**Kick-off: sound-controlled toy robot, 1970s style**

Our customer, a consumer brand that sells retro toys, wants a small battery robot that a child drives by sound from a hand unit. Adults will buy it for the look: ball head, glowing red visor, claws, a picture on the chest. We make it under contract, 100,000 a year, ready to pack.

**What it must do**
- With one kind of sound, go ahead, back away on a new heading, and stop. It answers at 3 m and ignores its own tune.
- Play the tune and blink while it moves.
- Reach at least 0.1 m/s on half-used cells, and turn within a 100 mm radius at its middle.
- Have arms that a child can pose and that stay put.

**Limits**
- Robot, arms hanging: 225 mm high, 130 mm wide, 100 mm deep.
- Hand unit: 140 × 45 mm in plan, worked by a child's thumb with 8 N or less.
- Both together, with cells: 420 g.
- Supply: 6 V from AA cells (IEC R6, up to 14.5 × 50.5 mm), about 2 W when driving, 4 hours a set.

**Use and safety**
- Indoors, smooth hard floors, age five and up.
- ASTM F963: 67 N pull on anything a child can grip, and four drops from 0.9 m.
- A child may lean on it with 40 N while pushing it along.
- Cells reachable only with a tool, with no loose fastener. A cell put in backwards must do no harm.

**Cost:** US$6.50 ex works, without cells and packaging.

**Maker:** a contract toy factory with a tool room, presses for plastics, printing, painting, ultrasonic welding, a small board line and assembly benches. Nearby suppliers offer die casting, turned parts, paper and textile goods, springs, pressings, rubber, wire goods, motors and audio parts.

# The design

## What the floor and the child ask

- **Driving.** The robot weighs about 3.4 N. With rolling drag at 0.12 of that, 0.4 N × 12.5 mm of wheel radius = 5 mN m at the axle.
- **Leaning child.** With 40 N over the axle, each rear tyre carries 20 N. At a friction of 0.8 the driven one slips at 0.8 × 20 × 12.5 = 0.2 N m, or at 0.4 N m if the child leans right over it. The gears must survive that.
- **Pulled claw.** The claw's middle is 78 mm from the shoulder axis. A sideways pull of 67 N levers the arm over the rim of its shoulder disc, 15.3 mm from the axis, so the shoulder sees 67 × (78 / 15.3 + 1) = 410 N. This sizes the shoulder.

## Where things go, and what loses

| Question | Rejected | Why | Chosen |
|---|---|---|---|
| Cells | Lying in the feet, two layers | Gearbox 44 + steering 29 + cells 29 = 102 mm before walls; the limit is 100 | Upright in the chest's back |
| Turning | Two motors | They fit in 130 mm, but add a motor, a gear train and a bridge to a $6.50 toy | One motor and a nose wheel that swings over in reverse |
| Reduction | Three stages of 12:48 | The axle's gear is 12.4 mm in radius; with case and clearance it needs 32 mm road wheels, which ask for more ratio again | Four stages of 12:34 |
| Shoulder | Snap-in peg | A 0.5 mm barb round a 6.8 mm peg bears 410 / 11.5 mm² = 36 MPa, before it is slit | Peg, washer and screw |
| Sound | Electronic beeper | Needs a cell, a board and another locked door | Spring leaf that clicks |

From the floor up come the drive (to 35 mm), speaker (40 mm), cells (55 mm) and head (42 mm), inside the height limit. The cells' middle is 2 mm ahead of the axle, so they don't pull the robot backwards.

## One motor, one driven wheel

A size 130 motor lies across the robot. Four stages of 34/12 give 64:1. At module 0.5 the gear on the axle has a tip radius of 8.9 mm, which leaves the case 1.6 mm off the floor. The three compound gears are identical, so one mould makes them all.

On half-used cells the motor gives about 0.4 mN m at 6,400 rpm. At 0.9 a stage, that is 0.4 × 64.4 × 0.66 = 17 mN m at 100 rpm, against the 5 needed. If furniture stops the robot, its driven tyre slips at 17 mN m or less (0.8 × 1.7 N × 12.5 mm), well below the 89 at which the motor stalls.

Only the right wheel is driven. In the turn the tyres run on radii of about 48 and 106 mm, so with both fixed to the axle one would skid. The left wheel turns freely behind a clip.

The axle is 3 mm steel, 2.5 mm at its driven end, borne at both ends of a 47 mm span by greased acetal. A heel roller 1 mm above the floor takes the robot's weight when it leans back against an obstacle.

## Steering by floor drag

The nose wheel stands 6 mm aside and 4.5 mm ahead of a 2.5 mm king pin. Going forward, drag holds it against the straight stop. In reverse, drag throws it to the 35° stop, and the turn's radius is 77 mm. An estimated 0.2 N of drag gives 0.2 × 6 = 1.2 N mm at the straight stop and an estimated 0.8 at 35°, against about 0.45 of pivot friction. No motor, sensor or cable is needed here.

## Shoulders that hold a pose

The arm's peg turns in a flange, 28 mm across, trapped behind the body wall. A 9 mm washer and a screw hold it. The peg carries 410 N on 32 mm², or 13 MPa. An O-ring of 2.5 mm cord, squeezed into a 2.15 mm gap, gives about 0.04 N m of friction; the arm's own weight needs 0.006. Ribs of 1.4 mm brace the arm's open back, because the bent forearm makes the pull twist the upper arm.

## The click, and hearing it

The hand unit puts button, leaf and grille in one line, which keeps it to 124 × 39 mm. The leaf is 0.1 mm steel, curved across like a tape measure, and buckles at about 3 N. With the return spring, the thumb needs (3 × 19.6 + 3 × 23.4) / 28 = 4.6 N at the button's free end.

The microphone sits in a rubber cup behind a port in the waist. The board filters the tune, ignores sound for a moment after each click, and steps through the three commands. A trimmer, reached through a hole in the back, sets the sensitivity.

## Cells and wiring

Cheeks at each plus end admit only the cell's pip, so a reversed cell makes no contact. Others at the minus ends stop the cells in a drop before the contact springs take a set. The door has a hook and a captive M2.5 screw in a brass insert.

A slide switch cuts the plus lead. Fuse and series diode are on the board. Five leads have plugs of five different series, so none fits another's socket. Notched ribs keep wires off the seam and screw tubes. Slack lets the back lie beside the front while plugged in. No cable crosses a moving joint.

## Materials and processes at 100,000 a year

| Pieces | Material | Process, and what it asks |
|---|---|---|
| Body, door, head, shoulder flanges, base, sole, lamp holder, clicker shells, button, grille | ABS | Injection moulding: draft, thin ribs, openings split at the seams |
| Arms | Polycarbonate | Injection moulding: dried granules, a wider screw hole than in ABS |
| Visor, ear caps, crown lens | Clear red PS | Injection moulding in polished moulds, gated on hidden rims |
| Gears, gearbox, road wheels, knuckle | Acetal | Injection moulding: bores on core pins |
| Steering wheel, heel roller | PA6 | Injection moulding |
| Tyres, microphone cup | EPDM | Compression moulding |
| Axle, king pin | Steel C10C | Cold heading, rolled knurls, zinc |
| Contacts, clicker leaf | Stainless 301 | Stamping |
| Button spring | Stainless 304 | Coiling |
| Picture; slot backing | PET; fabric | Die cutting |
| Board | FR4 | Etching, soldering |

Bought: motor, 40 mm speaker, microphone, switch, two LEDs, connectors, gear pins, washers, clip, O-rings, the door's screw and insert, and the motor's capacitor. All 28 tapping screws are one size, 2.6 × 8.

## Assembly and service

Gearbox, steering, head, arms, back and clicker are built as groups. Slot backing, speaker, microphone and board go into the body front. The base is screwed on from below and the sole, carrying the drive, into the base. Head and arms are laid into the open front, and the five leads are plugged in. The back closes with six screws. The same screws open it for repair.

## Check against the brief

- **Size:** met; 201 × 116 × 86 mm with arms hanging, within 225 × 130 × 100.
- **Hand unit:** size met, 124 × 39 mm within 140 × 45. Thumb force calculated as 4.6 N at the button's free end, but 8 N at 16 mm from its pivot, and nearer to it the limit is missed. The button's top must be reshaped to keep the thumb off that part; to be tested.
- **Mass:** 374 g estimated; to be weighed.
- **Speed:** π × 25 mm × 100 rpm = 0.13 m/s; to be timed.
- **Turn:** radius 77 mm by geometry. The throw's small margin over friction is a weak spot; to be tested.
- **Supply:** 6 V met by four cells in series. The largest fit: 4 × 14.5 = 58 mm in a 60 mm bay, and 50.5 mm less a 1 mm pip between cheeks 49.9 mm apart. About 0.27 A makes 1.6 W and 1.1 Ah in 4 hours; to be tested.
- **Three commands, range of 3 m, deafness to the tune:** to be tested.
- **Tune and blinking:** to be tested with the first boards.
- **Posed arms:** friction to be tested.
- **67 N pull:** to be tested on arms, head, ear caps, wheels, tyres and the hand unit's button. The stress that 410 N puts on the 2 mm body wall round the shoulder flange has still to be worked out. The arm's rib edges may reach 44 MPa, close to what ABS bears, and the claw may give 7 mm. An arm that snaps leaves sharp edges, so both arms are polycarbonate, which yields at about 60 MPa. Their screw holes are 2.25 mm wide at the mouth, as polycarbonate could crack round a screw in the 2.05 mm that suits ABS.
- **Drops:** to be tested.
- **40 N lean:** missed over the driven wheel, where it can bring 0.4 N m. The teeth should bear 0.27 N m, which a hand of about 54 N over the axle's middle can exceed, as there is no clutch. The drive needs one, or stronger gears, before release; then to be tested.
- **Tool-only access, captive screw:** met; the door opens with a screwdriver, and the screw's 2.5 mm thread can't drop through the door's 2.05 mm eye.
- **Reversed cell:** its flat end stops about 0.45 mm short of the contact. That is little, so to be tested with cells of several makes.
- **Floors:** smooth ones only; the roller clears 1 mm and the gearbox 1.6 mm.
- **Cost:** not costed, so US$6.50 isn't shown; parts, moulding and assembly must be priced before release. One motor, passive steering, repeated gears, one size of tapping screw and a clicker without electronics serve it.

design.py (build123d, millimetres) builds the pieces and their assembly, and ends with product, the parts list, where each made piece names the folder of its shop programs. Its other words: bodies: what moves as one, the first standing still; joins: how the copies of a body hold; joints: a tree, each at 0 in the pose drawn; stops: copies that meet at the end of a range; couples: gears, screws, belts and cables; rolls: how it runs on the floor; springs: their two ends; cables: drawn only; order: each copy with the way it comes from, and how far; show: about six seconds of the product at work; along: threaded on before the wire is fixed; beside: lies by the product; bends: pressed aside as the other moves; yearly: how many are made in a year; spec: the ratings, loads, sizes and flows of such a product; turn: leaves its place by turning; drives: what moves each axis. Part 1 of 3:

FILE: design.py
"""Sonic Control a sound-controlled battery toy, and its hand clicker."""
import functools
import math

from build123d import *


# ---- All mouldings. Each is drawn with z along the pull of its mould.
WALL = 2
DRAFT = 1
FINE_DRAFT = 0.5  # ribs, bosses and bores
SHUT_OFF = 4  # sides of openings, where the halves of the mould meet
RIB = 1.2
LIP, LIP_H, LIP_PLAY = 0.9, 1.5, 0.12  # tongue and rebate along a seam
SCREW_D, SCREW_L, SCREW_HEAD_D = 2.6, 8, 4.9  # one size of tapping screw for all that stays shut
PILOT_D, CLEAR_D, BOSS_D = 2.05, 2.8, 5.2
WELL_D, TUBE_D = 5.4, 8.2  # the well for a screw's head, and its wall

# ---- Body: in its halves x is across, y the height over the floor, z the depth from the seam
CHEST_W, CHEST_LO, CHEST_HI = 81, 97, 159
CHEST_FRONT, CHEST_LEAN = 27, 4.3  # depth at the top edge; the face leans out toward the waist
CHEST_BACK, CHEST_FALL = 30, 6.5  # the shoulders fall toward the back
WAIST_LO, WAIST_W = 87.7, (57.2, 61.4)
WAIST_FRONT, WAIST_BACK = 22, 21
LEG_W, LEG_LO = 53.8, 35
LEG_FRONT, LEG_LEAN, LEG_BACK = 19.5, 3, 20
EDGE_RS = {0: 1.2, WALL: 0.6}  # edges of the skin, and the corners inside
SCREEN_Z, SCREEN_W, SCREEN_H = 130.8, 50.4, 38
SCREEN_BOW = 0.6, 1.1  # of the sides; of top and bottom
BEZEL_W, BEZEL_FRONT, SCREEN_SINK, CARD_T = 1.7, 32.4, 0.9, 0.5
CHEST_RIB_X, CHEST_RIB_PITCH, CHEST_RIB_Z, CHEST_RIB_L = 34.3, 2.3, 132.5, 25
FIELD_W, FIELD_TOP, FIELD_RISE = 77.2, 157.1, 0.4  # the raised field round the screen
STRIP_Z, KEY_Z, KEY_PITCH, KEY_SIZE, KNOB_X, KNOB_D = 107.2, 102.6, 6.8, (4.8, 2.2), 30, 3.8
BELT_LINE_Z, BELT_LINE_PITCH, BELT_LINE_W = 92.5, 2.2, 49
PORT_Z, PORT_D, PORT_RING_D = 90.6, 5.6, 8.8  # sound port in the waist
PANEL_X, PANEL_W, PANEL_RISE = 14.1, 15, 1
SLOT_X, SLOT_W = 14.3, 9.6
SLOTS = (81.8, 87), (73.8, 79.8), (66.5, 72), (59.8, 64.8), (54.3, 58.4), (49.5, 52.6), (44.9, 47.9), (40.5, 42.9), (36.6, 38)
CHANNEL_W, CHANNEL_TOP, CHANNEL_STEP, CHANNEL_DEEP = 6, 86, 61.2, (1, 2)
CLOTH_W, CLOTH_L, CLOTH_T, CLOTH_X, CLOTH_Z = 11.4, 52.6, 0.5, 14, 61.9  # black cloth behind the slots
SHOULDER_Z, SHOULDER_X, SHOULDER_BOSS_D = 136.5, 43.4, 42
NECK_W, NECK_DEEP, NECK_PLAY = 16, 7, 0.15
BODY_SCREWS = [((s * x, y), meet) for x, y, meet in ((25.5, 143.5, 15), (17, 91.5, 10)) for s in (-1, 1)]  # place, and how far the back's tube reaches into the front
LEG_SCREW_X, LEG_SCREW_DEPTH, LEG_BLOCK, LEG_BLOCK_H = 22.3, 17.6, 4.8, 8  # the base is screwed to the front from below
LUG_X, LUG_Z, LUG_DEPTH, LUG_SEAT = 22, 40, (9, 16), 17.6  # and the back to two lugs on the base, from behind

# ---- Battery bay for four IEC R6 (AA) cells, 14.5 x 50.5 at most
CELL_D, CELL_L, CELL_PITCH = 14.3, 50.3, 14.8
BAY_Z, BAY_W, BAY_H, BAY_FLOOR = 126.6, 60, 55.2, 12.6
CELL_DEPTH = BAY_FLOOR + CELL_D / 2
CELL_X = [(k - 1.5) * CELL_PITCH for k in range(4)]
DOOR_T, DOOR_PLAY, DOOR_SEAT = 2, 0.15, CHEST_BACK - 2
HOOK_W, HOOK_X, HOOK_L, HOOK_T, HOOK_PLAY = 24, 32, 2, 1.6, 0.2
DOOR_SCREW_X, DOOR_SINK, DOOR_EAR_T = 34.4, 2.3, 1.8
# The door's screw is captive: its thread is driven through the narrow eye once, and its neck then turns and slides there
CAPTIVE_D, CAPTIVE_PITCH, CAPTIVE_L, CAPTIVE_THREAD, CAPTIVE_NECK, CAPTIVE_HEAD, DOOR_EYE = 2.5, 0.45, 10, 3.5, 1.8, (5, 2.1), 2.05
INSERT_D, INSERT_L, INSERT_BOSS = 3.5, 4, 6.8
DOOR_SCREW_SEAT = DOOR_SEAT - DOOR_SINK + DOOR_EAR_T
INSERT_TOP = DOOR_SCREW_SEAT - CAPTIVE_L + INSERT_L - 0.2
CONTACT_T, CONTACT_R, CONTACT_SLOT, CONTACT_LAP, CONTACT_LINK = 0.2, 0.8, 0.6, 1.2, 11.2
CONTACT_W, CONTACT_H = {"+": 8.6, "-": 11.6}, {"+": 15.2, "-": 13.8}  # of the leg behind each pole
# Cheeks stand before the legs. At plus they admit only the pip, 5.5 across and 1 long at the least, and hold a flat end 0.45 off the tongue; at minus they stop the cell before the leaf takes a set
CHEEK = {"+": 1.7, "-": 3.3}
PIP_D, PIP_L = 5.1, 1.2
TONGUE_W, TONGUE_GAP, TONGUE_ROOT, TONGUE_CREST, TONGUE_R, TONGUE_FREE = 4.4, 0.5, 13.2, 5.5, 5, 5.5  # at plus; it stands so many degrees further out without a cell, and presses with 2 to 2.8 N
FOLD_W, FOLD_FLAT, FOLD_CREST, FOLD_FREE = 8.6, 0.25, 4.4, 13  # the folded leaf at minus: 2.1 N on a cell of 49.2, 4.4 N on one of 50.5, 940 MPa at the cheeks
TAIL_L, TAIL_ANGLE = 1.3, {"+": 7, "-": 25}
BARB, BARB_L, BARB_AT = 0.2, 1.6, 3  # they bite into the ends of the slot
TAG_W, TAG_L, TAG_HOLE = 3, 6, 1.5
MARK_W, MARK_L, MARK_DEEP, SIGN, SIGN_BAR = 9, 24, 0.3, 6, 1.2  # cells with their plus and minus, sunk in the bay's floor
CONTACT_Z = BAY_H / 2 - (CHEST_BACK - BAY_FLOOR) * math.tan(math.radians(FINE_DRAFT))  # from the bay's middle

# ---- Electrics
BOARD_W, BOARD_H, BOARD_T, BOARD_R, BOARD_Z, BOARD_DEPTH, BOARD_HOLE_X = 74, 36, 1.6, 1, 121, 20.5, 32.2
BOARD_POSTS = [(x * 35, y * 16) for x in (-1, 1) for y in (-1, 1)]
# Each lead has a connector of another series, so that no plug fits another's socket: place, series, ways, pitch, the header's size, height when plugged
LEADS = {
    "Supply": ((-27, -13), "JST XH", 2, 2.5, (7.4, 5.8, 7), 9.8),
    "Motor": ((-16, -13.5), "JST PH", 2, 2, (5.9, 4.5, 6), 8),
    "Speaker": ((-7, -14), "JST ZH", 2, 1.5, (4.5, 3.5, 4.5), 5.6),
    "Microphone": ((22, -14), "Molex PicoBlade", 2, 1.25, (4.3, 3.2, 4.2), 5.7),
    "Lamp": ((-8, 14), "JST EH", 3, 2.5, (10, 3.8, 6), 8.1),
}
TRIMMER_AT, TRIMMER_HOLE = (32.6, -10), 3.2  # sets the sensitivity, through a hole beside the battery door
SPEAKER_Z, SPEAKER_DEPTH = 60.5, 15.5
SPEAKER_D, SPEAKER_H, SPEAKER_RIM, SPEAKER_RIM_H = 40, 5.5, 2.6, 0.7
SPEAKER_TRAY, SPEAKER_FLOOR, SPEAKER_CUP, SPEAKER_VENT = 3, 32.6, 17, 3.5
MIC_D, MIC_H, MIC_SKIN, MIC_CLOTH, MIC_PITCH, MIC_PAD = 9.7, 4.5, 0.2, 7, 2.54, 1.8
CUP_D, CUP_H, CUP_LIP, CUP_SEAT, CUP_GRIP = 12.6, 5.6, 1.2, 16.5, 0.3
SWITCH_Z, SWITCH_DEPTH, SWITCH_HOLES, SWITCH_TRAVEL = 74, 10.8, 21, 4
SWITCH_BODY, SWITCH_EAR_T, SWITCH_LEVER, SWITCH_PIN_PITCH = (12.7, 6.9, 8), 0.6, (4, 3, 11.5), 4.7
WIRE_D = 1  # 26 AWG
NOTCH_W, NOTCH_DEEP = 2.1, 4  # a pair of wires is wedged into each notch of a comb, clear of the seam and the screw tubes
FRONT_COMB_Z, FRONT_COMB_TIP, FRONT_NOTCHES = 98, 5, {"Microphone": -6, "Speaker": 4.5, "Motor": 9}
BACK_COMB_X, BACK_COMB_Z, BACK_COMB_TIP = 6, 110, 4

# ---- Head, about its middle
HEAD_Z, HEAD_R, HEAD_HALF = 179.4, 31, 17.8
HEAD_FULL = 0.76  # the outline passes this share of both half axes on its diagonal
NECK_D, NECK_FLANGE, NECK_FLANGE_T = 32, 2, 1.8
CROWN_D, CROWN_TOP, CROWN_SLOPE, LENS_D, LENS_DOME = 21.6, 20.8, 18, 16, 0.4
COLLAR_D, COLLAR_X, HEAD_BLEND = 21, 32.7, 1
EAR_D, EAR_TIP_D, EAR_X, EAR_FLUTES = 15.8, 11.4, 39.8, 10
RIM_LIP, RIM_T, RIM_W, RIM_PLAY = 1.3, 1.2, 0.8, 0.1  # flanges of the red lenses, trapped at the seam
VISOR_W, VISOR_H, VISOR_T, FRAME_W, FRAME_FRONT = 30.6, 9, 2.5, 1.6, 31.5
VISOR_WINDOW, VISOR_LEDGE, VISOR_RIBS = (24, 6.4), 1.7, 9
VISOR_GATE_X, GATE_POCKET = VISOR_W / 2 - 0.65, 0.6  # room for the gate's stub under the visor
HEAD_SCREW_X, HOLDER_DEPTH, HOLDER_T, HOLDER_H, LAMP_X, LAMP_D = 19, 10, 1.2, 11, 6, 5

# ---- Arms, about the shoulder axis: y is up, z outward
DISC_D, DISC_T = 31, 14
UPPER_L, UPPER_W, LIMB_T = 44.5, 15, 11
ELBOW_D, ELBOW_T, ELBOW_BEND = 20, 11.8, 37
FOREARM_L, FOREARM_W = 38, 13
CLAW_D, CLAW_BORE, CLAW_GAP, CLAW_IN, CLAW_OUT, CLAW_TURN = 32, 18, 10, -1.6, 14.8, 30
ARM_WALL, ARM_CLEAR = 1.6, 0.3
ARM_RIB, ARM_STAR, SPOKE_ANGLE = 1.4, (-60, 0, 60), 27  # ribs in the arm's hollow; two spokes lead from the peg to the upper arm's walls
ARM_POSE = {1: 3, -1: -3}  # degrees forward: left, right
PEG_D, PEG_PLAY, RING_BORE, RING_CORD, RING_GAP, RING_ROOM = 6.8, 0.25, 6.5, 2.5, 2.15, 2.9
PEG_PILOT_D = 2.25  # the arms are polycarbonate, which cracks round a tight screw
FLANGE_D, FLANGE_T, FLANGE_SQUARE, FLANGE_PLAY = 28, 3.2, 15, 0.15
PEG_WASHER_D, PEG_WASHER_T, WASHER_HOLE = 9, 0.8, 3.2
FLANGE_FACE = WALL + 2 * FLANGE_PLAY
PEG_L = FLANGE_FACE + FLANGE_T + 0.1

# ---- Base, in the robot's own frame
BASE_W, BASE_LO, BASE_KNEE, BASE_TOE, BASE_HEEL, BASE_WALL = 74.6, 3, 20.2, -47, 38, 1.8
DECK_W, DECK_FRONT, DECK_BACK = 59, -24, 22.5
GROOVE_W, GROOVE_DEEP, GROOVE_STEP, GROOVE_R, GROOVE_FOOT, HEEL_GROOVE_FOOT = 3.2, 1.6, 0.8, 0.7, 7, 12
TOE_PAD_X, TOE_PAD_W, TOE_PAD_TOP, PAD_RISE, PAD_R = 19.1, 25.2, 18.2, 1.1, 3
SIDE_PAD_L, SIDE_PAD_TOP = 68, 15.3
DECK_OPENING = (-8.5, -4), (23.2, -4), (23.2, 8.8), (19.4, 8.8), (19.4, 16.8), (-8.5, 16.8)  # for the motor and its wires
DECK_LEAD = 0.8  # leads the gearbox plate in
SOLE_T, SOLE_PLAY, SOLE_CUP = 2, 0.2, 11.8
SOLE_SCREWS = (-29.5, -39), (29.5, -39), (-30.3, 2), (30.3, 2)
HEEL_RIB_X = 14
FINGER_Y, FINGER_W = 6.9, 2.6  # from the motor's axis, clear of its rear boss
ROLLER_Y, ROLLER_D, ROLLER_W, ROLLER_R, ROLLER_CLEAR, ROLLER_PIN, ROLLER_ROOT = 30, 8, 3.8, 1, 1, 2.8, 4.4  # takes the heel when it leans back on an obstacle, and rolls out again
ROLLER_Z = ROLLER_CLEAR + ROLLER_D / 2

# ---- Drive. In the gearbox the origin is on the axle, x forward, y up and z from the motor's face into the case.
AXLE_Y, WHEEL_D, AXLE_D, JOURNAL_D, AXLE_PLAY = 22, 25, 3, 2.5, 0.2  # the output gear passes over the thinner end, and leaves its knurl whole
AXLE_Z = WHEEL_D / 2
AXLE_COLLAR, AXLE_TAIL = (4.4, 0.8), 1.8
CLIP_GROOVE, CLIP_D, CLIP_T = 2.3, 6, 0.6  # DIN 6799
WHEEL_W, WHEEL_HUB_DEEP, TYRE_T, TYRE_W, TYRE_STRETCH = 6.4, 5.2, 2, 5, 1
PRESS = 0.06  # acetal hubs on steel, which is knurled under them
MODULE, PINION_TEETH, WHEEL_TEETH, SHIFT, THINNING = 0.5, 12, 34, 0.3, 0.06
ADDENDUM, DEDENDUM = {PINION_TEETH: 1, WHEEL_TEETH: 1.1}, 1.35  # in modules: the teeth overlap even with 0.3 of play in the pins
CENTRES = MODULE * (PINION_TEETH + WHEEL_TEETH) / 2
STAGE = WHEEL_TEETH / PINION_TEETH  # four stages: 64.4 to 1
PIN_D, PIN_L, GEAR_BORE = 2, 16, 2.2
GEAR_COLLAR, GEAR_FACE, GEAR_L, GEAR_PLAY = 0.4, 2, 6.4, 0.3
OUTPUT_FACE, OUTPUT_HUB, OUTPUT_HUB_D, RIM_GAP = 3.2, 0.5, 4.6, 1  # its teeth bear 0.27 N m; the one driven tyre slips at 0.2 under 20 N
GEAR_STEP = (GEAR_L + GEAR_PLAY) / 2
BOX_X, BOX_W, BOX_WALL, BOX_BAND, GEAR_START = -6, 19, 1.5, 1.3, 3
WHEEL_X = BOX_W - BOX_X + AXLE_PLAY
GEAR_ROOM, PINION_ROOM = 9.6, 4.1
PIN_RISE, MOTOR_RISE = 20, 70
PIN_1 = Vector(CENTRES, 0).rotate(Axis.Z, PIN_RISE)
PIN_2 = PIN_1 + Vector(CENTRES, 0)
MOTOR_AT = PIN_1 + Vector(CENTRES, 0).rotate(Axis.Z, MOTOR_RISE)
MOTOR = Pos(MOTOR_AT) * Rot(0, 0, 90)  # it stands on edge
BOX_SCREWS, BOX_PILOT_END = ((0.7, 12.9), (27.4, 16)), 10
BOX_FEET, FOOT_T, FOOT_W = ((28.5, -4.5), (-7, -22.5)), 1.8, 6.4  # (x, z) of their screws
TUBE_L, AXLE_TUBE_D = WHEEL_X - BOX_X - 2 * AXLE_PLAY, 6.4
PINION_START, PINION_L, PINION_HUB_D, PINION_CAP = 2.2, 3.8, 4, 1
MOTOR_D, MOTOR_FLATS, MOTOR_L, MOTOR_CAP, MOTOR_TABS = 20.1, 15.1, 25, 5, 3  # size 130
MOTOR_SHAFT, MOTOR_SHAFT_L, MOTOR_BOSS, MOTOR_BOSS_H, MOTOR_TAB_X = 2, 9, 6.1, 1.6, 6.6
MOTOR_REAR_BOSS = 10, 2.3
SLEEVE_L, SLEEVE_T, BOX_PLAY = 13, 1.4, 0.1

# ---- Steering swivel, about its king pin
SWIVEL_AT, SWIVEL_TURN, WHEEL_AHEAD, SIDE_STEP = (6, -22), 35, 4.5, -6  # the wheel stands aside and ahead, so its drag and the one driven wheel both throw the knuckle over in reverse, and back going forward
CASTOR_D, CASTOR_TYRE_T, CASTOR_TYRE_W, CASTOR_STRETCH, CASTOR_FLANGE = 14, 1.5, 4, 0.7, 1
CASTOR_Z, CASTOR_IN = CASTOR_D / 2, SIDE_STEP + CASTOR_TYRE_W / 2
STUB_D, STUB_PLAY, STUB_SHOULDER_D, WASHER_T = 5, 0.25, 6.8, 0.5
STUB_END = CASTOR_IN - CASTOR_TYRE_W - CASTOR_FLANGE - STUB_PLAY
KNUCKLE_D, KNUCKLE_Z, THRUST_D, FIN_T, FIN_L, STOP_Z = 5.6, (4.6, 16.4), 3.8, 2, 6.5, 12
KING_D, KING_L, KING_HEAD, KING_Z, KING_PRESS = 2.5, 20, (4.5, 0.8), 4.3, 0.03
TURRET_AT, TURRET_D, TURRET_Z, TURRET_WALL = (1.5, -25), 25.4, 16.9, 1.6

# ---- Hand clicker: x from the end of the grip, z from the floor
CLICKER_AT = 52, -48
CLICKER_PLAN = (0, 8.3), (68, 9.5), (80, 18.4), (101, 19.5), (124, 18)
CLICKER_CORNERS = 3, 14, 10, 30, 3
CLICKER_SEAM, GRIP_TOP, GRIP_RIDGE = 8, 17.8, 6.4
CLICKER_RISE, CLICKER_BROW, CLICKER_NOSE = (69, 17), (100, 22.5), (124, 16)
CLICKER_SCREWS, CLICKER_MEET = (10, 92), 6
BUTTON_X, BUTTON_W, BUTTON_SLOT_W, BUTTON_TOP, BUTTON_LO = (47, 78.6), 9.4, 11.4, (22, 20), 13.2
PIVOT, PIVOT_D, PIVOT_L, BUTTON_SWING = (76, 14.6), 2.6, 16, 8
CATCH_X, CATCH_TOP, NUB_X = 44.5, 14.8, 56.4
SPRING_X, SPRING_D, SPRING_WIRE, SPRING_SEAT, SPRING_L, SPRING_FREE, SPRING_COILS = 52.6, 5, 0.45, 4, 15, 20, 9
LEAF_X, LEAF_Z, LEAF_L, LEAF_W, LEAF_T, LEAF_TAIL = 82.2, 10, 29.6, 11, 0.1, 3
LEAF_R, LEAF_RIM, LEAF_EDGE = 19, 0.3, 78.5  # curved across like a tape measure, it buckles at its seat's edge after 1.7 of the nub's 2.7 mm, at 3 N
GRILLE_X, GRILLE_L, GRILLE_W, GRILLE_CELLS, GRILLE_BAR, GRILLE_SINK = 109.6, 16.4, 31, 4, (1.2, 1.5), 0.4

LOW = Align.CENTER, Align.CENTER, Align.MIN
HIGH = Align.CENTER, Align.CENTER, Align.MAX


def tan(degrees):
    return math.tan(math.radians(degrees))


# ---------------------------------------------------------------- features that mouldings share
def block(w, h, z0, z1, at=(0, 0), r=0, draft=DRAFT):
    """A drafted pad, rib or pocket: w x h at z0, narrowing toward z1."""
    with BuildPart() as pad:
        with BuildSketch():
            RectangleRounded(w, h, r) if r else Rectangle(w, h)
        extrude(amount=abs(z1 - z0), taper=draft)
    return Pos(*at, z0) * Rot(0 if z1 > z0 else 180, 0, 0) * pad.part


def post(d, z0, z1, at=(0, 0), draft=FINE_DRAFT):
    """A drafted boss or well: d across at its tip z1, growing toward its root z0."""
    root = Plane((at[0], at[1], z0), z_dir=(0, 0, z1 - z0))
    return Solid.make_cone(d / 2 + abs(z1 - z0) * tan(draft), d / 2, abs(z1 - z0), root) if draft else Solid.make_cylinder(d / 2, abs(z1 - z0), root)


def pilot(z0, z1, at=(0, 0), d=PILOT_D):
    """The cored hole for a tapping screw that enters at z0."""
    return post(d - 2 * abs(z1 - z0) * tan(FINE_DRAFT), z0, z1, at)


def under(plane, shape):
    return shape.split(plane, keep=Keep.BOTTOM)


def leaning(height, depth, degrees):
    """A face of a half shell, that comes out by so many degrees toward the floor."""
    return Plane((0, height, depth), x_dir=(1, 0, 0), z_dir=(0, tan(degrees), 1))


def slope(a, b, across):
    """The plane through a and b, each (place along x or y, height), that is level across."""
    run, rise = b[0] - a[0], b[1] - a[1]
    way = math.copysign(1, run)
    if across == "y":
        return Plane((a[0], 0, a[1]), x_dir=(0, 1, 0), z_dir=(-rise * way, 0, abs(run)))
    return Plane((0, a[0], a[1]), x_dir=(1, 0, 0), z_dir=(0, -rise * way, abs(run)))


def off_seam(shape, z=0):
    """The edges of a half shell that don't lie in its seam."""
    return [e for e in shape.edges() if abs(e.center().Z - z) > 0.01]


def seam_face(form):
    return form.faces().sort_by(Axis.Z)[0]


# ---------------------------------------------------------------- body
CHEST_FACE = leaning(CHEST_HI, CHEST_FRONT, CHEST_LEAN)
LEG_FACE = leaning(WAIST_LO, LEG_FRONT, LEG_LEAN)
LEG_END = Plane((0, LEG_LO, 0), z_dir=(0, -1, 0))


def screen_outline(grow=0):
    a, b = SCREEN_W / 2 + grow, SCREEN_H / 2 + grow
    x, y = a - SCREEN_BOW[0], b - SCREEN_BOW[1]
    with BuildSketch() as outline:
        with BuildLine():
            for s in (1, -1):
                ThreePointArc((s * x, -s * y), (s * a, 0), (s * x, s * y))
                ThreePointArc((s * x, s * y), (0, s * b), (-s * x, s * y))
        make_face()
        fillet(outline.vertices(), max(1 + grow, 0.8))
    return outline.sketch


def chest_form(front, inset):
    size = CHEST_W - 2 * inset, CHEST_HI - CHEST_LO - 2 * inset
    middle = 0, (CHEST_LO + CHEST_HI) / 2
    with BuildPart() as chest:
        add(block(*size, 0, 40 if front else CHEST_BACK - inset, middle))
        split(bisect_by=(CHEST_FACE if front else leaning(CHEST_HI, LIP_H + 1, 90 - CHEST_FALL)).offset(-inset), keep=Keep.BOTTOM)
        if inset in EDGE_RS:
            fillet(off_seam(chest), EDGE_RS[inset])
    return chest.part


def waist_form(front, inset):
    flare = (WAIST_W[1] - WAIST_W[0]) / 2 / (CHEST_LO - WAIST_LO)
    lo, hi = WAIST_LO + inset, CHEST_LO + inset + 1.5
    half = [WAIST_W[0] / 2 - inset + flare * (y - WAIST_LO) for y in (lo, hi)]
    with BuildPart() as waist:
        with BuildSketch():
            Polygon((-half[0], lo), (half[0], lo), (half[1], hi), (-half[1], hi), align=None)
        extrude(amount=(WAIST_FRONT if front else WAIST_BACK) - inset, taper=DRAFT)
        if inset in EDGE_RS:
            fillet(off_seam(waist), 0.6)
    return waist.part


def legs_form(front, inset):
    lo, hi = LEG_LO - 4, WAIST_LO + inset + 2
    with BuildPart() as legs:
        add(block(LEG_W - 2 * inset, hi - lo, 0, 30 if front else LEG_BACK - inset, (0, (lo + hi) / 2)))
        if front:
            split(bisect_by=LEG_FACE.offset(-inset), keep=Keep.BOTTOM)
        if inset in EDGE_RS:
            fillet([e for e in off_seam(legs) if e.length > 40 and abs(e.center().X) > 1 and abs(e.tangent_at(0.5).Y) > 0.9], EDGE_RS[inset])
        split(bisect_by=LEG_END, keep=Keep.BOTTOM)
    return legs.part


def shoulder_bosses(inset):
    with BuildPart() as bosses:
        with Locations((0, SHOULDER_Z)):
            Cylinder(SHOULDER_BOSS_D / 2 - inset, 100, rotation=(0, 90, 0))
        add(block(2 * (SHOULDER_X - inset), 60, 0, 30, (0, SHOULDER_Z), draft=FINE_DRAFT), mode=Mode.INTERSECT)
    return bosses.part


@functools.cache
def body_form(front, inset=0):
    """A body half as one solid; with an inset, the room that lies so far under its skin."""
    with BuildPart() as form:
        add([chest_form(front, inset), waist_form(front, inset), legs_form(front, inset), shoulder_bosses(inset)])
        if front:
            with BuildSketch(Plane.XY.offset(CHEST_FRONT - 3)):
                with Locations((0, SCREEN_Z)):
                    add(screen_outline(BEZEL_W + 0.3 - inset))
            extrude(amount=BEZEL_FRONT - CHEST_FRONT + 3 - inset - (SCREEN_SINK if inset else 0), taper=2)
    return form.part


def seam_band(outer, inner, z0, z1):
    """The strip of the body's seam between two insets, from z0 to z1."""
    band = seam_face(body_form(True, outer)) - seam_face(body_form(True, inner))
    return [Solid.extrude(Pos(0, 0, z0) * face, (0, 0, z1 - z0)) for face in band.faces()]


def seam_openings():
    """The square holes for the neck and the shoulder flanges, half in each shell."""
    neck = block(NECK_W + 2 * (NECK_PLAY + 3 * tan(SHUT_OFF)), 16, -3, NECK_DEEP + NECK_PLAY, (0, CHEST_HI), draft=SHUT_OFF)
    half = FLANGE_SQUARE / 2 + FLANGE_PLAY
    return [neck, *[block(12, 2 * (half + (half + 3) * tan(DRAFT)), -3, half, (s * SHOULDER_X, SHOULDER_Z)) for s in (-1, 1)]]


def comb(height, root, tip, notches):
    """A rib with notches for the wires"""
    with BuildPart() as rib:
        add(block(max(notches) - min(notches) + NOTCH_W + 4, RIB + 0.2, root, tip, ((max(notches) + min(notches)) / 2, height), draft=FINE_DRAFT))
        for x in notches:
            add([block(NOTCH_W + 0.1, 6, tip, tip + NOTCH_DEEP, (x, height), draft=FINE_DRAFT), block(NOTCH_W + 1, 6, tip, tip + 1, (x, height), draft=30)], mode=Mode.SUBTRACT)
    return rib.part


def leg_blocks():
    """Corner blocks into which the base is screwed"""
    blocks = [block(LEG_BLOCK + 1, LEG_BLOCK_H + 2, LEG_SCREW_DEPTH + 3.6, LEG_SCREW_DEPTH - LEG_BLOCK / 2, (s * (LEG_SCREW_X + 0.5), LEG_LO + LEG_BLOCK_H / 2 - 1), draft=FINE_DRAFT) for s in (-1, 1)]
    return [under(LEG_END, b) for b in blocks]


def leg_pilots():
    return [Pos(s * LEG_SCREW_X, LEG_LO, LEG_SCREW_DEPTH) * Rot(-90, 0, 0) * pilot(0, LEG_BLOCK_H + 0.2) for s in (-1, 1)]


def channel(face, top, deep, grow=0):
    """The channel between the legs, so deep under that face; grown, the ridge behind it."""
    lo = LEG_LO - 2
    z0, z1 = (26, 12)
    return block(CHANNEL_W + 0.2 + 2 * grow, top + grow - lo, z0, z1, (0, (top + grow + lo) / 2)).split(face.offset(-deep - grow), keep=Keep.TOP)


@functools.cache
def front_recesses():
    """All that is sunk into the body's front from outside."""
    with BuildPart() as sunk:
        with BuildSketch(Plane.XY.offset(BEZEL_FRONT - SCREEN_SINK)):
            with Locations((0, SCREEN_Z)):
                add(screen_outline())
        extrude(amount=2)
        with BuildSketch(Plane.XY.offset(WAIST_FRONT - 0.4)):
            with Locations((0, BELT_LINE_Z)), GridLocations(0, BELT_LINE_PITCH, 1, 3):
                Rectangle(BELT_LINE_W, 0.7)
            Rectangle(PORT_RING_D + 2, 300, mode=Mode.SUBTRACT)
        extrude(amount=1)
        add(post(PORT_D, WAIST_FRONT + 2, WAIST_FRONT - WALL - 3, (0, PORT_Z)))
        with BuildSketch(Plane.XY.offset(LEG_FRONT - 2)) as slots:
            for lo, hi in SLOTS:
                with Locations((-SLOT_X, (lo + hi) / 2), (SLOT_X, (lo + hi) / 2)):
                    Rectangle(SLOT_W, hi - lo)
            fillet(slots.vertices().group_by(Axis.Y)[-1], 1.2)
        extrude(amount=8)
        add([channel(LEG_FACE, top, deep) - post(PORT_RING_D, 30, 10, (0, PORT_Z), 0) for top, deep in zip((CHANNEL_TOP + 2, CHANNEL_STEP), CHANNEL_DEEP)])
    return sunk.part


@functools.cache
def front_skin():
    """The front half with all that stands out on it."""
    on_chest = lambda x, z: (x, (z - CHEST_HI) / math.cos(math.radians(CHEST_LEAN)))
    with BuildPart() as skin:
        add(body_form(True))
        with BuildSketch(CHEST_FACE.offset(-0.1)):
            with Locations(on_chest(0, (STRIP_Z + FIELD_TOP) / 2)):
                RectangleRounded(FIELD_W, FIELD_TOP - STRIP_Z, 0.8)
        extrude(amount=FIELD_RISE + 0.1, taper=20)
        with BuildSketch(CHEST_FACE.offset(FIELD_RISE - 0.1)):
            with Locations(on_chest(-CHEST_RIB_X, CHEST_RIB_Z), on_chest(CHEST_RIB_X, CHEST_RIB_Z)), GridLocations(CHEST_RIB_PITCH, 0, 3, 1):
                SlotOverall(CHEST_RIB_L, 1.4, rotation=90)
        extrude(amount=0.7, taper=15)
        with BuildSketch(CHEST_FACE.offset(-0.1)):
            with Locations(on_chest(0, KEY_Z)), GridLocations(KEY_PITCH, 0, 7, 1):
                SlotOverall(*KEY_SIZE)
        extrude(amount=0.9, taper=15)
        with BuildSketch(CHEST_FACE.offset(-0.1)):
            with Locations(on_chest(-KNOB_X, KEY_Z), on_chest(KNOB_X, KEY_Z)):
                Circle(KNOB_D / 2)
        extrude(amount=1.4, taper=15)
        for s in (-1, 1):
            panel = block(PANEL_W + 0.2, WAIST_LO - LEG_LO + 3, 18, 26, (s * PANEL_X, (WAIST_LO + LEG_LO + 1) / 2))
            add(under(LEG_END, under(LEG_FACE.offset(PANEL_RISE), panel)))
        add(post(PORT_RING_D - 0.2, LEG_FRONT - 1, WAIST_FRONT + 0.6, (0, PORT_Z), DRAFT))
    return skin.part


@functools.cache
def front_room():
    """The hollow of the front half: it follows the leg panels and the channel."""
    with BuildPart() as room:
        add(body_form(True, WALL))
        for s in (-1, 1):
            hollow = block(CLOTH_W + 0.5, WAIST_LO - LEG_LO + 4.4, 16, 26, (s * CLOTH_X, (WAIST_LO + LEG_LO) / 2 - 1))
            add(under(LEG_END, under(LEG_FACE.offset(PANEL_RISE - WALL), hollow)))
        add([channel(LEG_FACE, top, deep, 1.7) for top, deep in zip((CHANNEL_TOP, CHANNEL_STEP), CHANNEL_DEEP)], mode=Mode.SUBTRACT)
    return room.part


def speaker_seats():
    """Two arcs that carry the speaker's rim"""
    r = SPEAKER_D / 2
    with BuildPart() as seats:
        add(post(2 * (r + 1.4), 24, SPEAKER_DEPTH - 1.6, (0, SPEAKER_Z)))
        add(post(SPEAKER_D + 0.2, SPEAKER_DEPTH - 2, SPEAKER_DEPTH, (0, SPEAKER_Z), 0), mode=Mode.SUBTRACT)
        add(post(2 * (r - 1.6), 10, 25, (0, SPEAKER_Z)), mode=Mode.SUBTRACT)
        add(block(13, 50, 24, 10, (0, SPEAKER_Z), draft=FINE_DRAFT), mode=Mode.INTERSECT)
        split(bisect_by=LEG_FACE.offset(-1.5), keep=Keep.BOTTOM)
    return seats.part


@functools.cache
def make_body_front():
    inside = body_form(True, WALL / 2)
    with BuildPart() as shell:
        add(front_skin())
        add(front_room(), mode=Mode.SUBTRACT)
        add(seam_band(WALL - LIP, WALL, -LIP_H, 0))
        # screw bosses, board posts, speaker seats, comb and microphone pocket
        add([post(BOSS_D, 30, meet, at) & inside for at, meet in BODY_SCREWS])
        add([post(BOSS_D, 32, BOARD_DEPTH, (s * BOARD_HOLE_X, BOARD_Z)) & inside for s in (-1, 1)])
        add([post(2, 32, BOARD_DEPTH, (x, BOARD_Z + y)) & inside for x, y in BOARD_POSTS])
        add(leg_blocks())
        add(speaker_seats())
        add(comb(FRONT_COMB_Z, WAIST_FRONT - 1, FRONT_COMB_TIP, FRONT_NOTCHES.values()))
        add(post(CUP_D + 2.2, 21, CUP_SEAT - CUP_H + 0.6, (0, PORT_Z)) & inside)
        add(post(CUP_D - CUP_GRIP, 5, CUP_SEAT, (0, PORT_Z), 0), mode=Mode.SUBTRACT)
        add(post(CUP_D - 2.4, CUP_SEAT, LEG_FRONT - 1.1, (0, PORT_Z)), mode=Mode.SUBTRACT)
        add([pilot(meet, CHEST_FRONT - 1.4 if at[1] > CHEST_LO else WAIST_FRONT - WALL, at) for at, meet in BODY_SCREWS], mode=Mode.SUBTRACT)
        add([pilot(BOARD_DEPTH, BOARD_DEPTH + SCREW_L - 0.8, (s * BOARD_HOLE_X, BOARD_Z)) for s in (-1, 1)], mode=Mode.SUBTRACT)
        add(leg_pilots() + seam_openings(), mode=Mode.SUBTRACT)
        add(front_recesses(), mode=Mode.SUBTRACT)
    return shell.part


# the strips that join the cells: (x in the body's back, 1 at the top or -1 at the bottom, the poles that it meets along its own x)
CONTACTS = [(-CELL_PITCH, 1, "+-"), (CELL_PITCH, 1, "+-"), (0, -1, "-+"), (CELL_X[0], -1, "-"), (CELL_X[3], -1, "+")]
BACK_FACE = Plane.XY.offset(LEG_BACK)


def door_outline(grow=0):
    with BuildSketch() as outline:
        Rectangle(BAY_W + 2 * grow, BAY_H + 2 * grow)
        with Locations((-HOOK_X / 2, 0)):
            Rectangle(HOOK_X + 2 * grow, HOOK_W + 2 * grow)
        SlotCenterPoint((DOOR_SCREW_X - 4, 0), (DOOR_SCREW_X, 0), TUBE_D + 0.3 + 2 * grow)
    return outline.sketch


def contact_legs(poles):
    return [((k - (len(poles) - 1) / 2) * CELL_PITCH, pole) for k, pole in enumerate(poles)]


def cell_mark():
    """A cell with its pip toward +y; plus and minus stand up in it."""
    with BuildSketch() as mark:
        RectangleRounded(MARK_W, MARK_L, 0.6)
        with Locations((0, MARK_L / 2)):
            Rectangle(MARK_W / 3, 3)
        with GridLocations(0, MARK_L - SIGN - 3, 1, 2):
            Rectangle(SIGN, SIGN_BAR, mode=Mode.SUBTRACT)
        with Locations((0, (MARK_L - SIGN - 3) / 2)):
            Rectangle(SIGN_BAR, SIGN, mode=Mode.SUBTRACT)
    return mark.sketch


@functools.cache
def back_recesses():
    """All that is sunk into the body's back from outside: bay, contact slots, screw wells and switch slot"""
    down = CHEST_BACK, BAY_FLOOR
    with BuildPart() as sunk:
        add(block(BAY_W, BAY_H - 2 * CHEEK["-"], *down, (0, BAY_Z), draft=FINE_DRAFT))
        for x, end, poles in CONTACTS:
            for along, pole in contact_legs(poles):
                leg = x + end * along
                add(block(CONTACT_W[pole] - 2 * CONTACT_LAP + 0.3, 4, *down, (leg, BAY_Z + end * (BAY_H / 2 - 2)), draft=FINE_DRAFT))
                add(block(CONTACT_W[pole] + 0.4, CONTACT_SLOT, *down, (leg, BAY_Z + end * (BAY_H - CONTACT_SLOT) / 2), draft=FINE_DRAFT))
                if pole == "+":
                    add(block(BAY_W - 3 * CELL_PITCH, 4, *down, (leg, BAY_Z + end * (BAY_H / 2 - CHEEK[pole] - 2)), draft=FINE_DRAFT))
            if len(poles) == 1:
                add(block(TAG_W + 0.6, 1.2, BAY_FLOOR, BAY_FLOOR - WALL, (x, BAY_Z + end * (CONTACT_Z - 0.6)), draft=FINE_DRAFT))
            else:
                add(block(CELL_PITCH, 4, CHEST_BACK, BAY_FLOOR + CONTACT_LINK - 0.2, (x, BAY_Z + end * (BAY_H / 2 - 2)), draft=FINE_DRAFT))
        with BuildSketch(Plane.XY.offset(BAY_FLOOR)):
            with Locations(*[Pos(x, BAY_Z) * Rot(0, 0, 180 * k) for k, x in enumerate(CELL_X)]):
                add(cell_mark())
        extrude(amount=-MARK_DEEP)
        add([block(RIB, 36, BAY_FLOOR, BAY_FLOOR + 3.6, (k * CELL_PITCH, BAY_Z), draft=FINE_DRAFT) for k in (-1, 0, 1)], mode=Mode.SUBTRACT)
        with BuildSketch(Plane.XY.offset(DOOR_SEAT)):
            with Locations((0, BAY_Z)):
                add(door_outline())
        extrude(amount=DOOR_T + 1)
        add(block(6, HOOK_W, DOOR_SEAT, DOOR_SEAT - HOOK_T - 1.2, (3 - HOOK_X, BAY_Z), draft=FINE_DRAFT))
        with BuildSketch(Plane.XY.offset(DOOR_SEAT - DOOR_SINK)):
            SlotCenterPoint((DOOR_SCREW_X - 2, BAY_Z), (DOOR_SCREW_X, BAY_Z), TUBE_D + 0.3)
        extrude(amount=DOOR_SINK)
        add(post(CLEAR_D, DOOR_SEAT - DOOR_SINK, INSERT_TOP, (DOOR_SCREW_X, BAY_Z)))
        for at, meet in BODY_SCREWS:
            add(post(WELL_D, BAY_FLOOR if at[1] > CHEST_LO else WAIST_BACK + 1, WALL - meet, at))
            add(post(CLEAR_D, WALL - meet, -meet, at, 0))
        for s in (-1, 1):
            add([post(WELL_D, LEG_BACK + 1, LUG_SEAT, (s * LUG_X, LUG_Z)), post(CLEAR_D, LUG_SEAT, LUG_DEPTH[1], (s * LUG_X, LUG_Z), 0)])
        add(block(SWITCH_LEVER[0] + SWITCH_TRAVEL + 1, SWITCH_LEVER[1] + 1, LEG_BACK + 1, LEG_BACK - WALL, (0, SWITCH_Z)))
        add(channel(BACK_FACE, CHANNEL_STEP, CHANNEL_DEEP[0]))
    return sunk.part


def trimmer_way():
    """For a trimming tool, along the battery box"""
    return post(TRIMMER_HOLE, 0, CHEST_BACK, (TRIMMER_AT[0], BOARD_Z + TRIMMER_AT[1]))


@functools.cache
def make_body_back():
    inside = body_form(False, WALL / 2)
    with BuildPart() as shell:
        add(body_form(False))
        add(body_form(False, WALL) - channel(BACK_FACE, CHANNEL_STEP, CHANNEL_DEEP[0], 1.7), mode=Mode.SUBTRACT)
        add(seam_band(WALL - LIP - LIP_PLAY, WALL + 0.5, 0, LIP_H + 0.2), mode=Mode.SUBTRACT)
        # the level seat of the neck's flange, battery box, screw tubes, comb and switch bosses
        add(block(NECK_W + 2 * NECK_FLANGE + 0.4, 4, 0, NECK_DEEP + NECK_FLANGE + 0.2, (0, CHEST_HI - WALL - 2)), mode=Mode.SUBTRACT)
        add(block(2 * HOOK_X, BAY_H + 2 * WALL + 1, DOOR_SEAT + 0.5, BAY_FLOOR - WALL, (0, BAY_Z + 0.5), draft=FINE_DRAFT) & inside)
        add(block(BAY_W - 1, WALL + 1, WAIST_BACK - 1, BAY_FLOOR - WALL, (0, BAY_Z - (BAY_H + WALL - 1) / 2), draft=FINE_DRAFT))
        add(block(8.6, TUBE_D + 3.4, DOOR_SEAT + 0.5, DOOR_SEAT - DOOR_SINK - 1.6, (DOOR_SCREW_X + 0.6, BAY_Z)))
        add(block(9, INSERT_BOSS, DOOR_SEAT - DOOR_SINK, INSERT_TOP - INSERT_L, (DOOR_SCREW_X + 0.6, BAY_Z), r=2.5, draft=FINE_DRAFT))
        add(post(INSERT_D, INSERT_TOP - INSERT_L, INSERT_TOP, (DOOR_SCREW_X, BAY_Z), 0), mode=Mode.SUBTRACT)  # the insert goes in from inside, and is drawn against a shoulder
        add(comb(BACK_COMB_Z, BAY_FLOOR - WALL, BACK_COMB_TIP, [-BACK_COMB_X]))
        add([post(TUBE_D, BAY_FLOOR - 1 if at[1] > CHEST_LO else LEG_BACK - 1, -meet, at) for at, meet in BODY_SCREWS])
        add([post(BOSS_D, LEG_BACK - 1, SWITCH_DEPTH, (s * SWITCH_HOLES / 2, SWITCH_Z)) for s in (-1, 1)])
        add([post(TUBE_D, LEG_BACK - 1, LUG_DEPTH[1], (s * LUG_X, LUG_Z)) for s in (-1, 1)])
        add([pilot(SWITCH_DEPTH, SWITCH_DEPTH + SCREW_L, (s * SWITCH_HOLES / 2, SWITCH_Z)) for s in (-1, 1)], mode=Mode.SUBTRACT)
        add([trimmer_way(), *seam_openings()], mode=Mode.SUBTRACT)
        add(back_recesses(), mode=Mode.SUBTRACT)
    return shell.part


def door_well():
    return post(WELL_D, DOOR_T, DOOR_EAR_T - DOOR_SINK, (DOOR_SCREW_X, 0))


def make_battery_door():
    with BuildPart() as door:
        with BuildSketch():
            add(door_outline(-DOOR_PLAY))
        extrude(amount=DOOR_T, taper=3)
        # the hook goes under the back wall; the screw's head sinks into the ear
        with BuildSketch(Plane.XZ):
            Polygon((-HOOK_X + 2.2, 0), (-HOOK_X + DOOR_PLAY, 0), (-HOOK_X + DOOR_PLAY, -HOOK_PLAY), (-HOOK_X - HOOK_L, -HOOK_PLAY), (-HOOK_X - HOOK_L, 0.3 - HOOK_T), (-HOOK_X - HOOK_L + 0.5, -HOOK_T), (-HOOK_X + 2, -HOOK_T), align=None)
        extrude(amount=HOOK_W / 2 - 1, both=True)
        add(post(TUBE_D - 0.2, 0, -DOOR_SINK, (DOOR_SCREW_X, 0), DRAFT))
        add([door_well(), post(DOOR_EYE, 0, -DOOR_SINK, (DOOR_SCREW_X, 0), 0)], mode=Mode.SUBTRACT)
        add([block(BAY_W - 4, RIB, 0, CELL_DEPTH + CELL_D / 2 + 0.5 - DOOR_SEAT, (0, s * 15)) for s in (-1, 1)])  # keep the cells down
        with BuildSketch(Plane.XY.offset(DOOR_T)):  # finger grip
            with Locations((BAY_W / 2 - 8, 0)), GridLocations(2.4, 0, 4, 1):
                SlotOverall(16, 1.2, rotation=90)
        extrude(amount=0.4, taper=15)
    return door.part


def make_screen_card():
    with BuildPart() as card:
        with BuildSketch():
            add(screen_outline(-0.15))
        extrude(amount=CARD_T)
    return card.part


def make_slot_cloth():
    with BuildPart() as cloth:
        with BuildSketch():
            RectangleRounded(CLOTH_W, CLOTH_L, 0.5)
        extrude(amount=CLOTH_T)
    return cloth.part


PIP_AT = CHEEK["+"] - PIP_L  # from the contact's back: the cell's shoulder lies on the cheeks
SPRING_WIDTH = {"+": TONGUE_W, "-": FOLD_W}


def spring_line(pole):
    """The middle line of the tongue at plus, or the folded leaf at minus, as (y, z) corners: out to the crest, and a little way back."""
    z, fold = CONTACT_T / 2, CONTACT_H["+"] - CONTACT_T / 2
    if pole == "+":
        line = (TONGUE_ROOT + 0.4, z), (TONGUE_ROOT, z), (TONGUE_CREST, PIP_AT - z)
    else:
        line = (CONTACT_H[pole], z), (fold, z), (fold, z + 2 * (CONTACT_R + z) + FOLD_FLAT), (FOLD_CREST, 2 * CONTACT_Z - PIP_AT - CELL_L - z)
    return *line, (line[-1][0] - TAIL_L, line[-1][1] - TAIL_L * tan(TAIL_ANGLE[pole]))


def spring_radius(pole):
    return (TONGUE_R if pole == "+" else CONTACT_R) + CONTACT_T / 2


def spring_wire(pole):
    with BuildLine(Plane.YZ) as line:
        FilletPolyline(*spring_line(pole), radius=spring_radius(pole))
    return line.wire()


def barb_corners(x, pole, side):
    """The saw tooth on that side of a leg."""
    edge = x + side * CONTACT_W[pole] / 2
    return (edge, BARB_AT - BARB_L), (edge + side * BARB, BARB_AT), (edge, BARB_AT)


def contact_plate(poles):
    """What stays flat: a leg for each pole, and the link between them or a solder tag."""
    with BuildSketch() as plate:
        if len(poles) == 1:
            Rectangle(TAG_W, TAG_L, align=(Align.CENTER, Align.MAX))
        else:
            with Locations((0, CONTACT_LINK)):
                Rectangle(CELL_PITCH, CONTACT_H["-"] - CONTACT_LINK, align=(Align.CENTER, Align.MIN))
        for x, pole in contact_legs(poles):
            with Locations((x, 0)):
                Rectangle(CONTACT_W[pole], CONTACT_H[pole], align=(Align.CENTER, Align.MIN))
            for s in (1, -1):
                Polygon(*barb_corners(x, pole, s)[::s], align=None)
            if pole == "+":
                with Locations((x, spring_line(pole)[0][0])):
                    Rectangle(TONGUE_W + 2 * TONGUE_GAP, spring_wire(pole).length + TONGUE_GAP, align=(Align.CENTER, Align.MAX), mode=Mode.SUBTRACT)
        with Locations(contact_hole(poles)):
            Circle(TAG_HOLE / 2, mode=Mode.SUBTRACT)
    return plate.sketch


def contact_hole(poles):
    return (0, TAG_W / 2 - TAG_L) if len(poles) == 1 else (contact_legs(poles)[poles.index("-")][0], BARB_AT)


def contact_spring(pole):
    with BuildPart() as spring:
        with BuildSketch(Plane.YZ):
            with BuildLine():
                FilletPolyline(*spring_line(pole), radius=spring_radius(pole))
            trace(line_width=CONTACT_T)
        extrude(amount=SPRING_WIDTH[pole] / 2, both=True)
    return spring.part


def contact(poles):
    with BuildPart() as strip:
        with BuildSketch():
            add(contact_plate(poles))
        extrude(amount=CONTACT_T)
        add([Pos(x, 0) * contact_spring(pole) for x, pole in contact_legs(poles)])
    return strip.part


def make_bridge_contact():
    return contact("+-")


def make_middle_contact():
    return contact("-+")


def make_terminal_contact():
    return contact("-")


def make_plus_contact():
    return contact("+")


# ---------------------------------------------------------------- head
NECK_LO = CHEST_HI - HEAD_Z


def head_outline(inset):
    """The flattened ball, cut through its middle: the half at +x."""
    a, c = HEAD_R - inset, HEAD_HALF - inset
    weight = (HEAD_FULL - 0.5) / (1 - HEAD_FULL)
    with BuildSketch() as outline:
        with BuildLine():
            for s in (1, -1):
                Bezier((0, s * c), (a, s * c), (a, 0), weights=[1, weight, 1])
            Line((0, c), (0, -c))
        make_face()
    return outline.sketch


@functools.cache
def head_form(front, inset=0):
    """A head half as one solid; with an inset, its room."""
    thin = inset * 0.8  # collars and crown have thinner walls
    top, lo = CROWN_TOP - inset * RIM_LIP / WALL, NECK_LO + inset
    with BuildPart() as form:
        with BuildSketch():
            add(head_outline(inset))
            Polygon((0, 0), (0, NECK_LO - 2), (NECK_D / 2 - inset, NECK_LO - 2), (NECK_D / 2 - inset, 0), align=None)
            crown = CROWN_D / 2 - thin
            flare = 0 if inset >= WALL else tan(CROWN_SLOPE)
            Polygon((0, 0), (crown + 8 * flare, CROWN_TOP - 8), (crown - flare, CROWN_TOP + 1), (0, CROWN_TOP + 1), align=None)
        revolve(axis=Axis.Y)
        Cylinder(COLLAR_D / 2 - thin, 80, rotation=(0, 90, 0))
        add(block(2 * (COLLAR_X - inset * RIM_LIP / WALL), top - lo, 0, FRAME_FRONT - VISOR_T - VISOR_LEDGE if front and inset else 40, (0, (top + lo) / 2), draft=FINE_DRAFT), mode=Mode.INTERSECT)
        if front:
            tip = FRAME_FRONT - VISOR_T - VISOR_LEDGE if inset else FRAME_FRONT
            grow = 2 * (FRAME_W - thin + (FRAME_FRONT - 12) * tan(2))
            add(block(VISOR_W + grow, VISOR_H + grow, 12, tip, r=1.6 - inset * 0.3, draft=2))
        if not inset:  # collars and visor frame blend into the ball
            ball = [e for f in form.faces().filter_by(GeomType.REVOLUTION) for e in f.edges()]
            fillet([e for e in ball if e.geom_type == GeomType.BSPLINE and e.center().Z > 1 and abs(e.center().Y) < COLLAR_D / 2 and sum(e.is_same(other) for other in ball) == 1], HEAD_BLEND)
    return form.part


def head_lips(outer, inner, z0, z1, clear):
    """The strip of the head's seam between two insets, short of collars, crown and neck."""
    with BuildPart() as lips:
        with BuildSketch(Plane.XY.offset(z0)):
            add(head_outline(outer))
            add(head_outline(inner), mode=Mode.SUBTRACT)
            Rectangle(80, COLLAR_D - 2 + 2 * clear, mode=Mode.SUBTRACT)
            Rectangle(CROWN_D + 2 + 2 * clear, 60, mode=Mode.SUBTRACT)
            Rectangle(NECK_D + 2 * clear, 30, align=(Align.CENTER, Align.MAX), mode=Mode.SUBTRACT)
            mirror(about=Plane.YZ)
        extrude(amount=z1 - z0)
    return lips.part


def head_openings():
    """Holes for ear caps, crown lens and lamp wires, half in each shell."""
    ears = [Solid.make_cylinder(EAR_D / 2 + RIM_PLAY, 12, Plane((s * (COLLAR_X - 6), 0, 0), z_dir=(s, 0, 0))) for s in (-1, 1)]
    crown = Solid.make_cylinder(LENS_D / 2 + RIM_PLAY, 10, Plane((0, CROWN_TOP - 6, 0), z_dir=(0, 1, 0)))
    return [*ears, crown, block(NECK_W - 2 * WALL, 14, 0, NECK_DEEP - WALL, (0, NECK_LO - 3), draft=SHUT_OFF)]

def head_half(front):
    groove = RIM_LIP + RIM_T + 2 * RIM_PLAY
    flange_top = NECK_LO - WALL - 0.1
    with BuildPart() as rims:  # the inner ribs of the grooves for the red lenses
        for s in (-1, 1):
            add(Solid.make_cylinder(COLLAR_D / 2 - 0.8, RIB, Plane((s * (COLLAR_X - groove), 0, 0), z_dir=(-s, 0, 0))))
        add(Solid.make_cylinder(CROWN_D / 2 - 0.8, RIB, Plane((0, CROWN_TOP - groove, 0), z_dir=(0, -1, 0))))
        split(bisect_by=Plane.XY)
    with BuildPart() as half:
        add(head_form(front))
        add(block(NECK_W, WALL + 2, 0, NECK_DEEP, (0, NECK_LO - WALL / 2), draft=SHUT_OFF))
        add(block(NECK_W + 2 * NECK_FLANGE, NECK_FLANGE_T, 0, NECK_DEEP + NECK_FLANGE, (0, flange_top - NECK_FLANGE_T / 2)))
        add(head_form(front, WALL), mode=Mode.SUBTRACT)
        add(rims.part)
        add(head_openings(), mode=Mode.SUBTRACT)
    return half.part


def visor_recess():
    seat = FRAME_FRONT - VISOR_T
    return [block(VISOR_W + 0.3, VISOR_H + 0.3, FRAME_FRONT + 0.1, seat, r=0.5), block(*VISOR_WINDOW, seat, seat - VISOR_LEDGE, r=0.8), post(1.4, seat, seat - GATE_POCKET, (VISOR_GATE_X, 0))]


@functools.cache
def make_head_front():
    with BuildPart() as half:
        add(head_half(True))
        add(head_lips(WALL - LIP, WALL, -LIP_H, 0, 0.6))
        for s in (-1, 1):  # screw bosses
            add(post(BOSS_D, HEAD_R, HOLDER_DEPTH, (s * HEAD_SCREW_X, 0)) & head_form(True, WALL / 2))
            add(pilot(HOLDER_DEPTH, 21.6, (s * HEAD_SCREW_X, 0)), mode=Mode.SUBTRACT)
        add(visor_recess(), mode=Mode.SUBTRACT)
    return half.part


HEAD_MEET = HOLDER_T - HOLDER_DEPTH
HEAD_SEAT = HEAD_MEET + 1.5


def head_wells():
    return [well for s in (-1, 1) for well in (post(WELL_D, HEAD_R, HEAD_SEAT, (s * HEAD_SCREW_X, 0), 0.6), post(CLEAR_D, HEAD_SEAT, HEAD_MEET, (s * HEAD_SCREW_X, 0), 0))]


@functools.cache
def make_head_back():
    with BuildPart() as half:
        add(head_half(False))
        add(head_lips(WALL - LIP - LIP_PLAY, WALL + 0.6, 0, LIP_H + 0.2, 0.3), mode=Mode.SUBTRACT)
        for s in (-1, 1):  # screw tubes
            tube = post(TUBE_D, HEAD_R, HEAD_MEET, (s * HEAD_SCREW_X, 0), 0.6)
            add([tube & head_form(False, WALL / 2), under(Plane.XY.offset(1), tube)])
        add(head_wells(), mode=Mode.SUBTRACT)
    return half.part


def make_visor():
    with BuildPart() as visor:
        add(block(VISOR_W, VISOR_H, 0, VISOR_T - 0.1, r=0.5))
        add(block(VISOR_W - 2.4, VISOR_H - 2.4, 0, VISOR_T - 1.3, r=0.4), mode=Mode.SUBTRACT)
        with BuildSketch(Plane.XZ):  # prisms inside spread the light
            with Locations((0, VISOR_T - 1.3)), GridLocations(VISOR_WINDOW[0] / VISOR_RIBS, 0, VISOR_RIBS, 1):
                Polygon((-1, 0), (0, -0.5), (1, 0), align=None)
        extrude(amount=VISOR_H / 2 - 1, both=True)
    return visor.part


EAR_FOOT = COLLAR_X - RIM_LIP - RIM_PLAY - RIM_T
LENS_FOOT = CROWN_TOP - RIM_LIP - RIM_PLAY - RIM_T


def make_ear_cap():
    shank, tip, r = COLLAR_X - EAR_FOOT, EAR_X - EAR_FOOT, EAR_D / 2
    with BuildPart() as cap:
        with BuildSketch(Plane.XZ) as section:
            Polygon((r - 1.4, 0), (r + RIM_W, 0), (r + RIM_W, RIM_T), (r, RIM_T), (r, shank), (EAR_TIP_D / 2, tip), (0, tip), (0, tip - 1.4), (EAR_TIP_D / 2 - 1, tip - 1.4), (r - 1.5, shank), align=None)
            fillet(section.vertices().group_by(Axis.Y)[-1].sort_by(Axis.X)[-1], 1.6)
        revolve(axis=Axis.Z)
        flute = Solid.make_cylinder(1.2, tip, Plane((r + 1.1, 0, shank + 0.2), z_dir=(EAR_TIP_D / 2 - r - 0.4, 0, tip - shank)))
        with PolarLocations(0, EAR_FLUTES):
            add(flute, mode=Mode.SUBTRACT)
    return cap.part


def make_crown_lens():
    top, r = CROWN_TOP - LENS_FOOT, LENS_D / 2
    with BuildPart() as lens:
        with BuildSketch(Plane.XZ):
            with BuildLine():
                Polyline((0, top - 1), (r - 1.4, top - 1.3), (r - 1.3, 0), (r + RIM_W, 0), (r + RIM_W, RIM_T), (r, RIM_T), (r, top))
                TangentArc((0, top + LENS_DOME), (r, top), tangent=(1, 0))
                Line((0, top + LENS_DOME), (0, top - 1))
            make_face()
        revolve(axis=Axis.Z)
    return lens.part


def make_lamp_holder():
    with BuildPart() as holder:
        with BuildSketch():
            SlotCenterToCenter(2 * HEAD_SCREW_X, TUBE_D)
            RectangleRounded(VISOR_W - 4, HOLDER_H, 1.5)
        extrude(amount=HOLDER_T)
        add([post(LAMP_D + 2.4, HOLDER_T, HOLDER_T + 2, (s * LAMP_X, 0), 2) for s in (-1, 1)])
        with GridLocations(2 * LAMP_X, 0, 2, 1):
            Hole((LAMP_D + 0.1) / 2)
        with GridLocations(2 * HEAD_SCREW_X, 0, 2, 1):
            Hole(CLEAR_D / 2)
    return holder.part


# ---------------------------------------------------------------- arms
ELBOW_AT = Vector(0, -UPPER_L)
FOREARM_WAY = Vector(0, -1).rotate(Axis.Z, -ELBOW_BEND)
CLAW_AT = ELBOW_AT + FOREARM_WAY * FOREARM_L


def arm_drum(d, top, at, inset):
    with BuildPart() as drum:
        with BuildSketch(Plane.XY.offset(ARM_CLEAR)):
            with Locations(at):
                Circle(d / 2 - inset)
        extrude(amount=top - ARM_CLEAR - inset, taper=DRAFT)
        if not inset:
            fillet(drum.edges().group_by(Axis.Z)[-1], 0.7)
    return drum.part


def arm_claw(inset):
    inner, outer, top = CLAW_BORE / 2 + inset, CLAW_D / 2 - inset, CLAW_OUT - inset
    lean = (top - CLAW_IN) * tan(DRAFT)
    with BuildPart() as claw:
        with BuildSketch(Plane.XZ):
            Polygon((inner, CLAW_IN), (outer, CLAW_IN), (outer - lean, top), (inner + lean, top), align=None)
        revolve(axis=Axis.Z)
        add(block(CLAW_GAP + 2 * (inset + lean), CLAW_D, top, CLAW_IN, (0, -CLAW_D / 2)), mode=Mode.SUBTRACT)
        if not inset:
            fillet([e for e in claw.edges() if e.center().Y < -1 and abs(e.tangent_at(0.5).Z) > 0.9], 1)
            fillet(claw.edges().group_by(Axis.Z)[-1], 0.6)
    return Pos(CLAW_AT) * Rot(0, 0, -CLAW_TURN) * claw.part


def arm_bars(inset):
    reach = FOREARM_L - (CLAW_D + CLAW_BORE) / 4
    upper = block(UPPER_W - 2 * inset, UPPER_L, ARM_CLEAR, LIMB_T - inset, (0, -UPPER_L / 2))
    fore = block(FOREARM_W - 2 * inset, reach, ARM_CLEAR, LIMB_T - inset, (0, -reach / 2))
    return [upper, Pos(ELBOW_AT) * Rot(0, 0, -ELBOW_BEND) * fore]


def arm_rounds(inset):
    return [arm_drum(DISC_D, DISC_T, (0, 0), inset), arm_drum(ELBOW_D, ELBOW_T, ELBOW_AT, inset), arm_claw(inset)]


@functools.cache
def arm_rooms():
    """The arm is cored from the body's side; the walls of disc, elbow and claw run on as ribs."""
    rounds = [post(d, LIMB_T, 0, tuple(at)) for d, at in ((DISC_D, (0, 0)), (ELBOW_D, ELBOW_AT), (CLAW_D, CLAW_AT))]
    return arm_rounds(ARM_WALL) + [bar.cut(*rounds) for bar in arm_bars(ARM_WALL)]
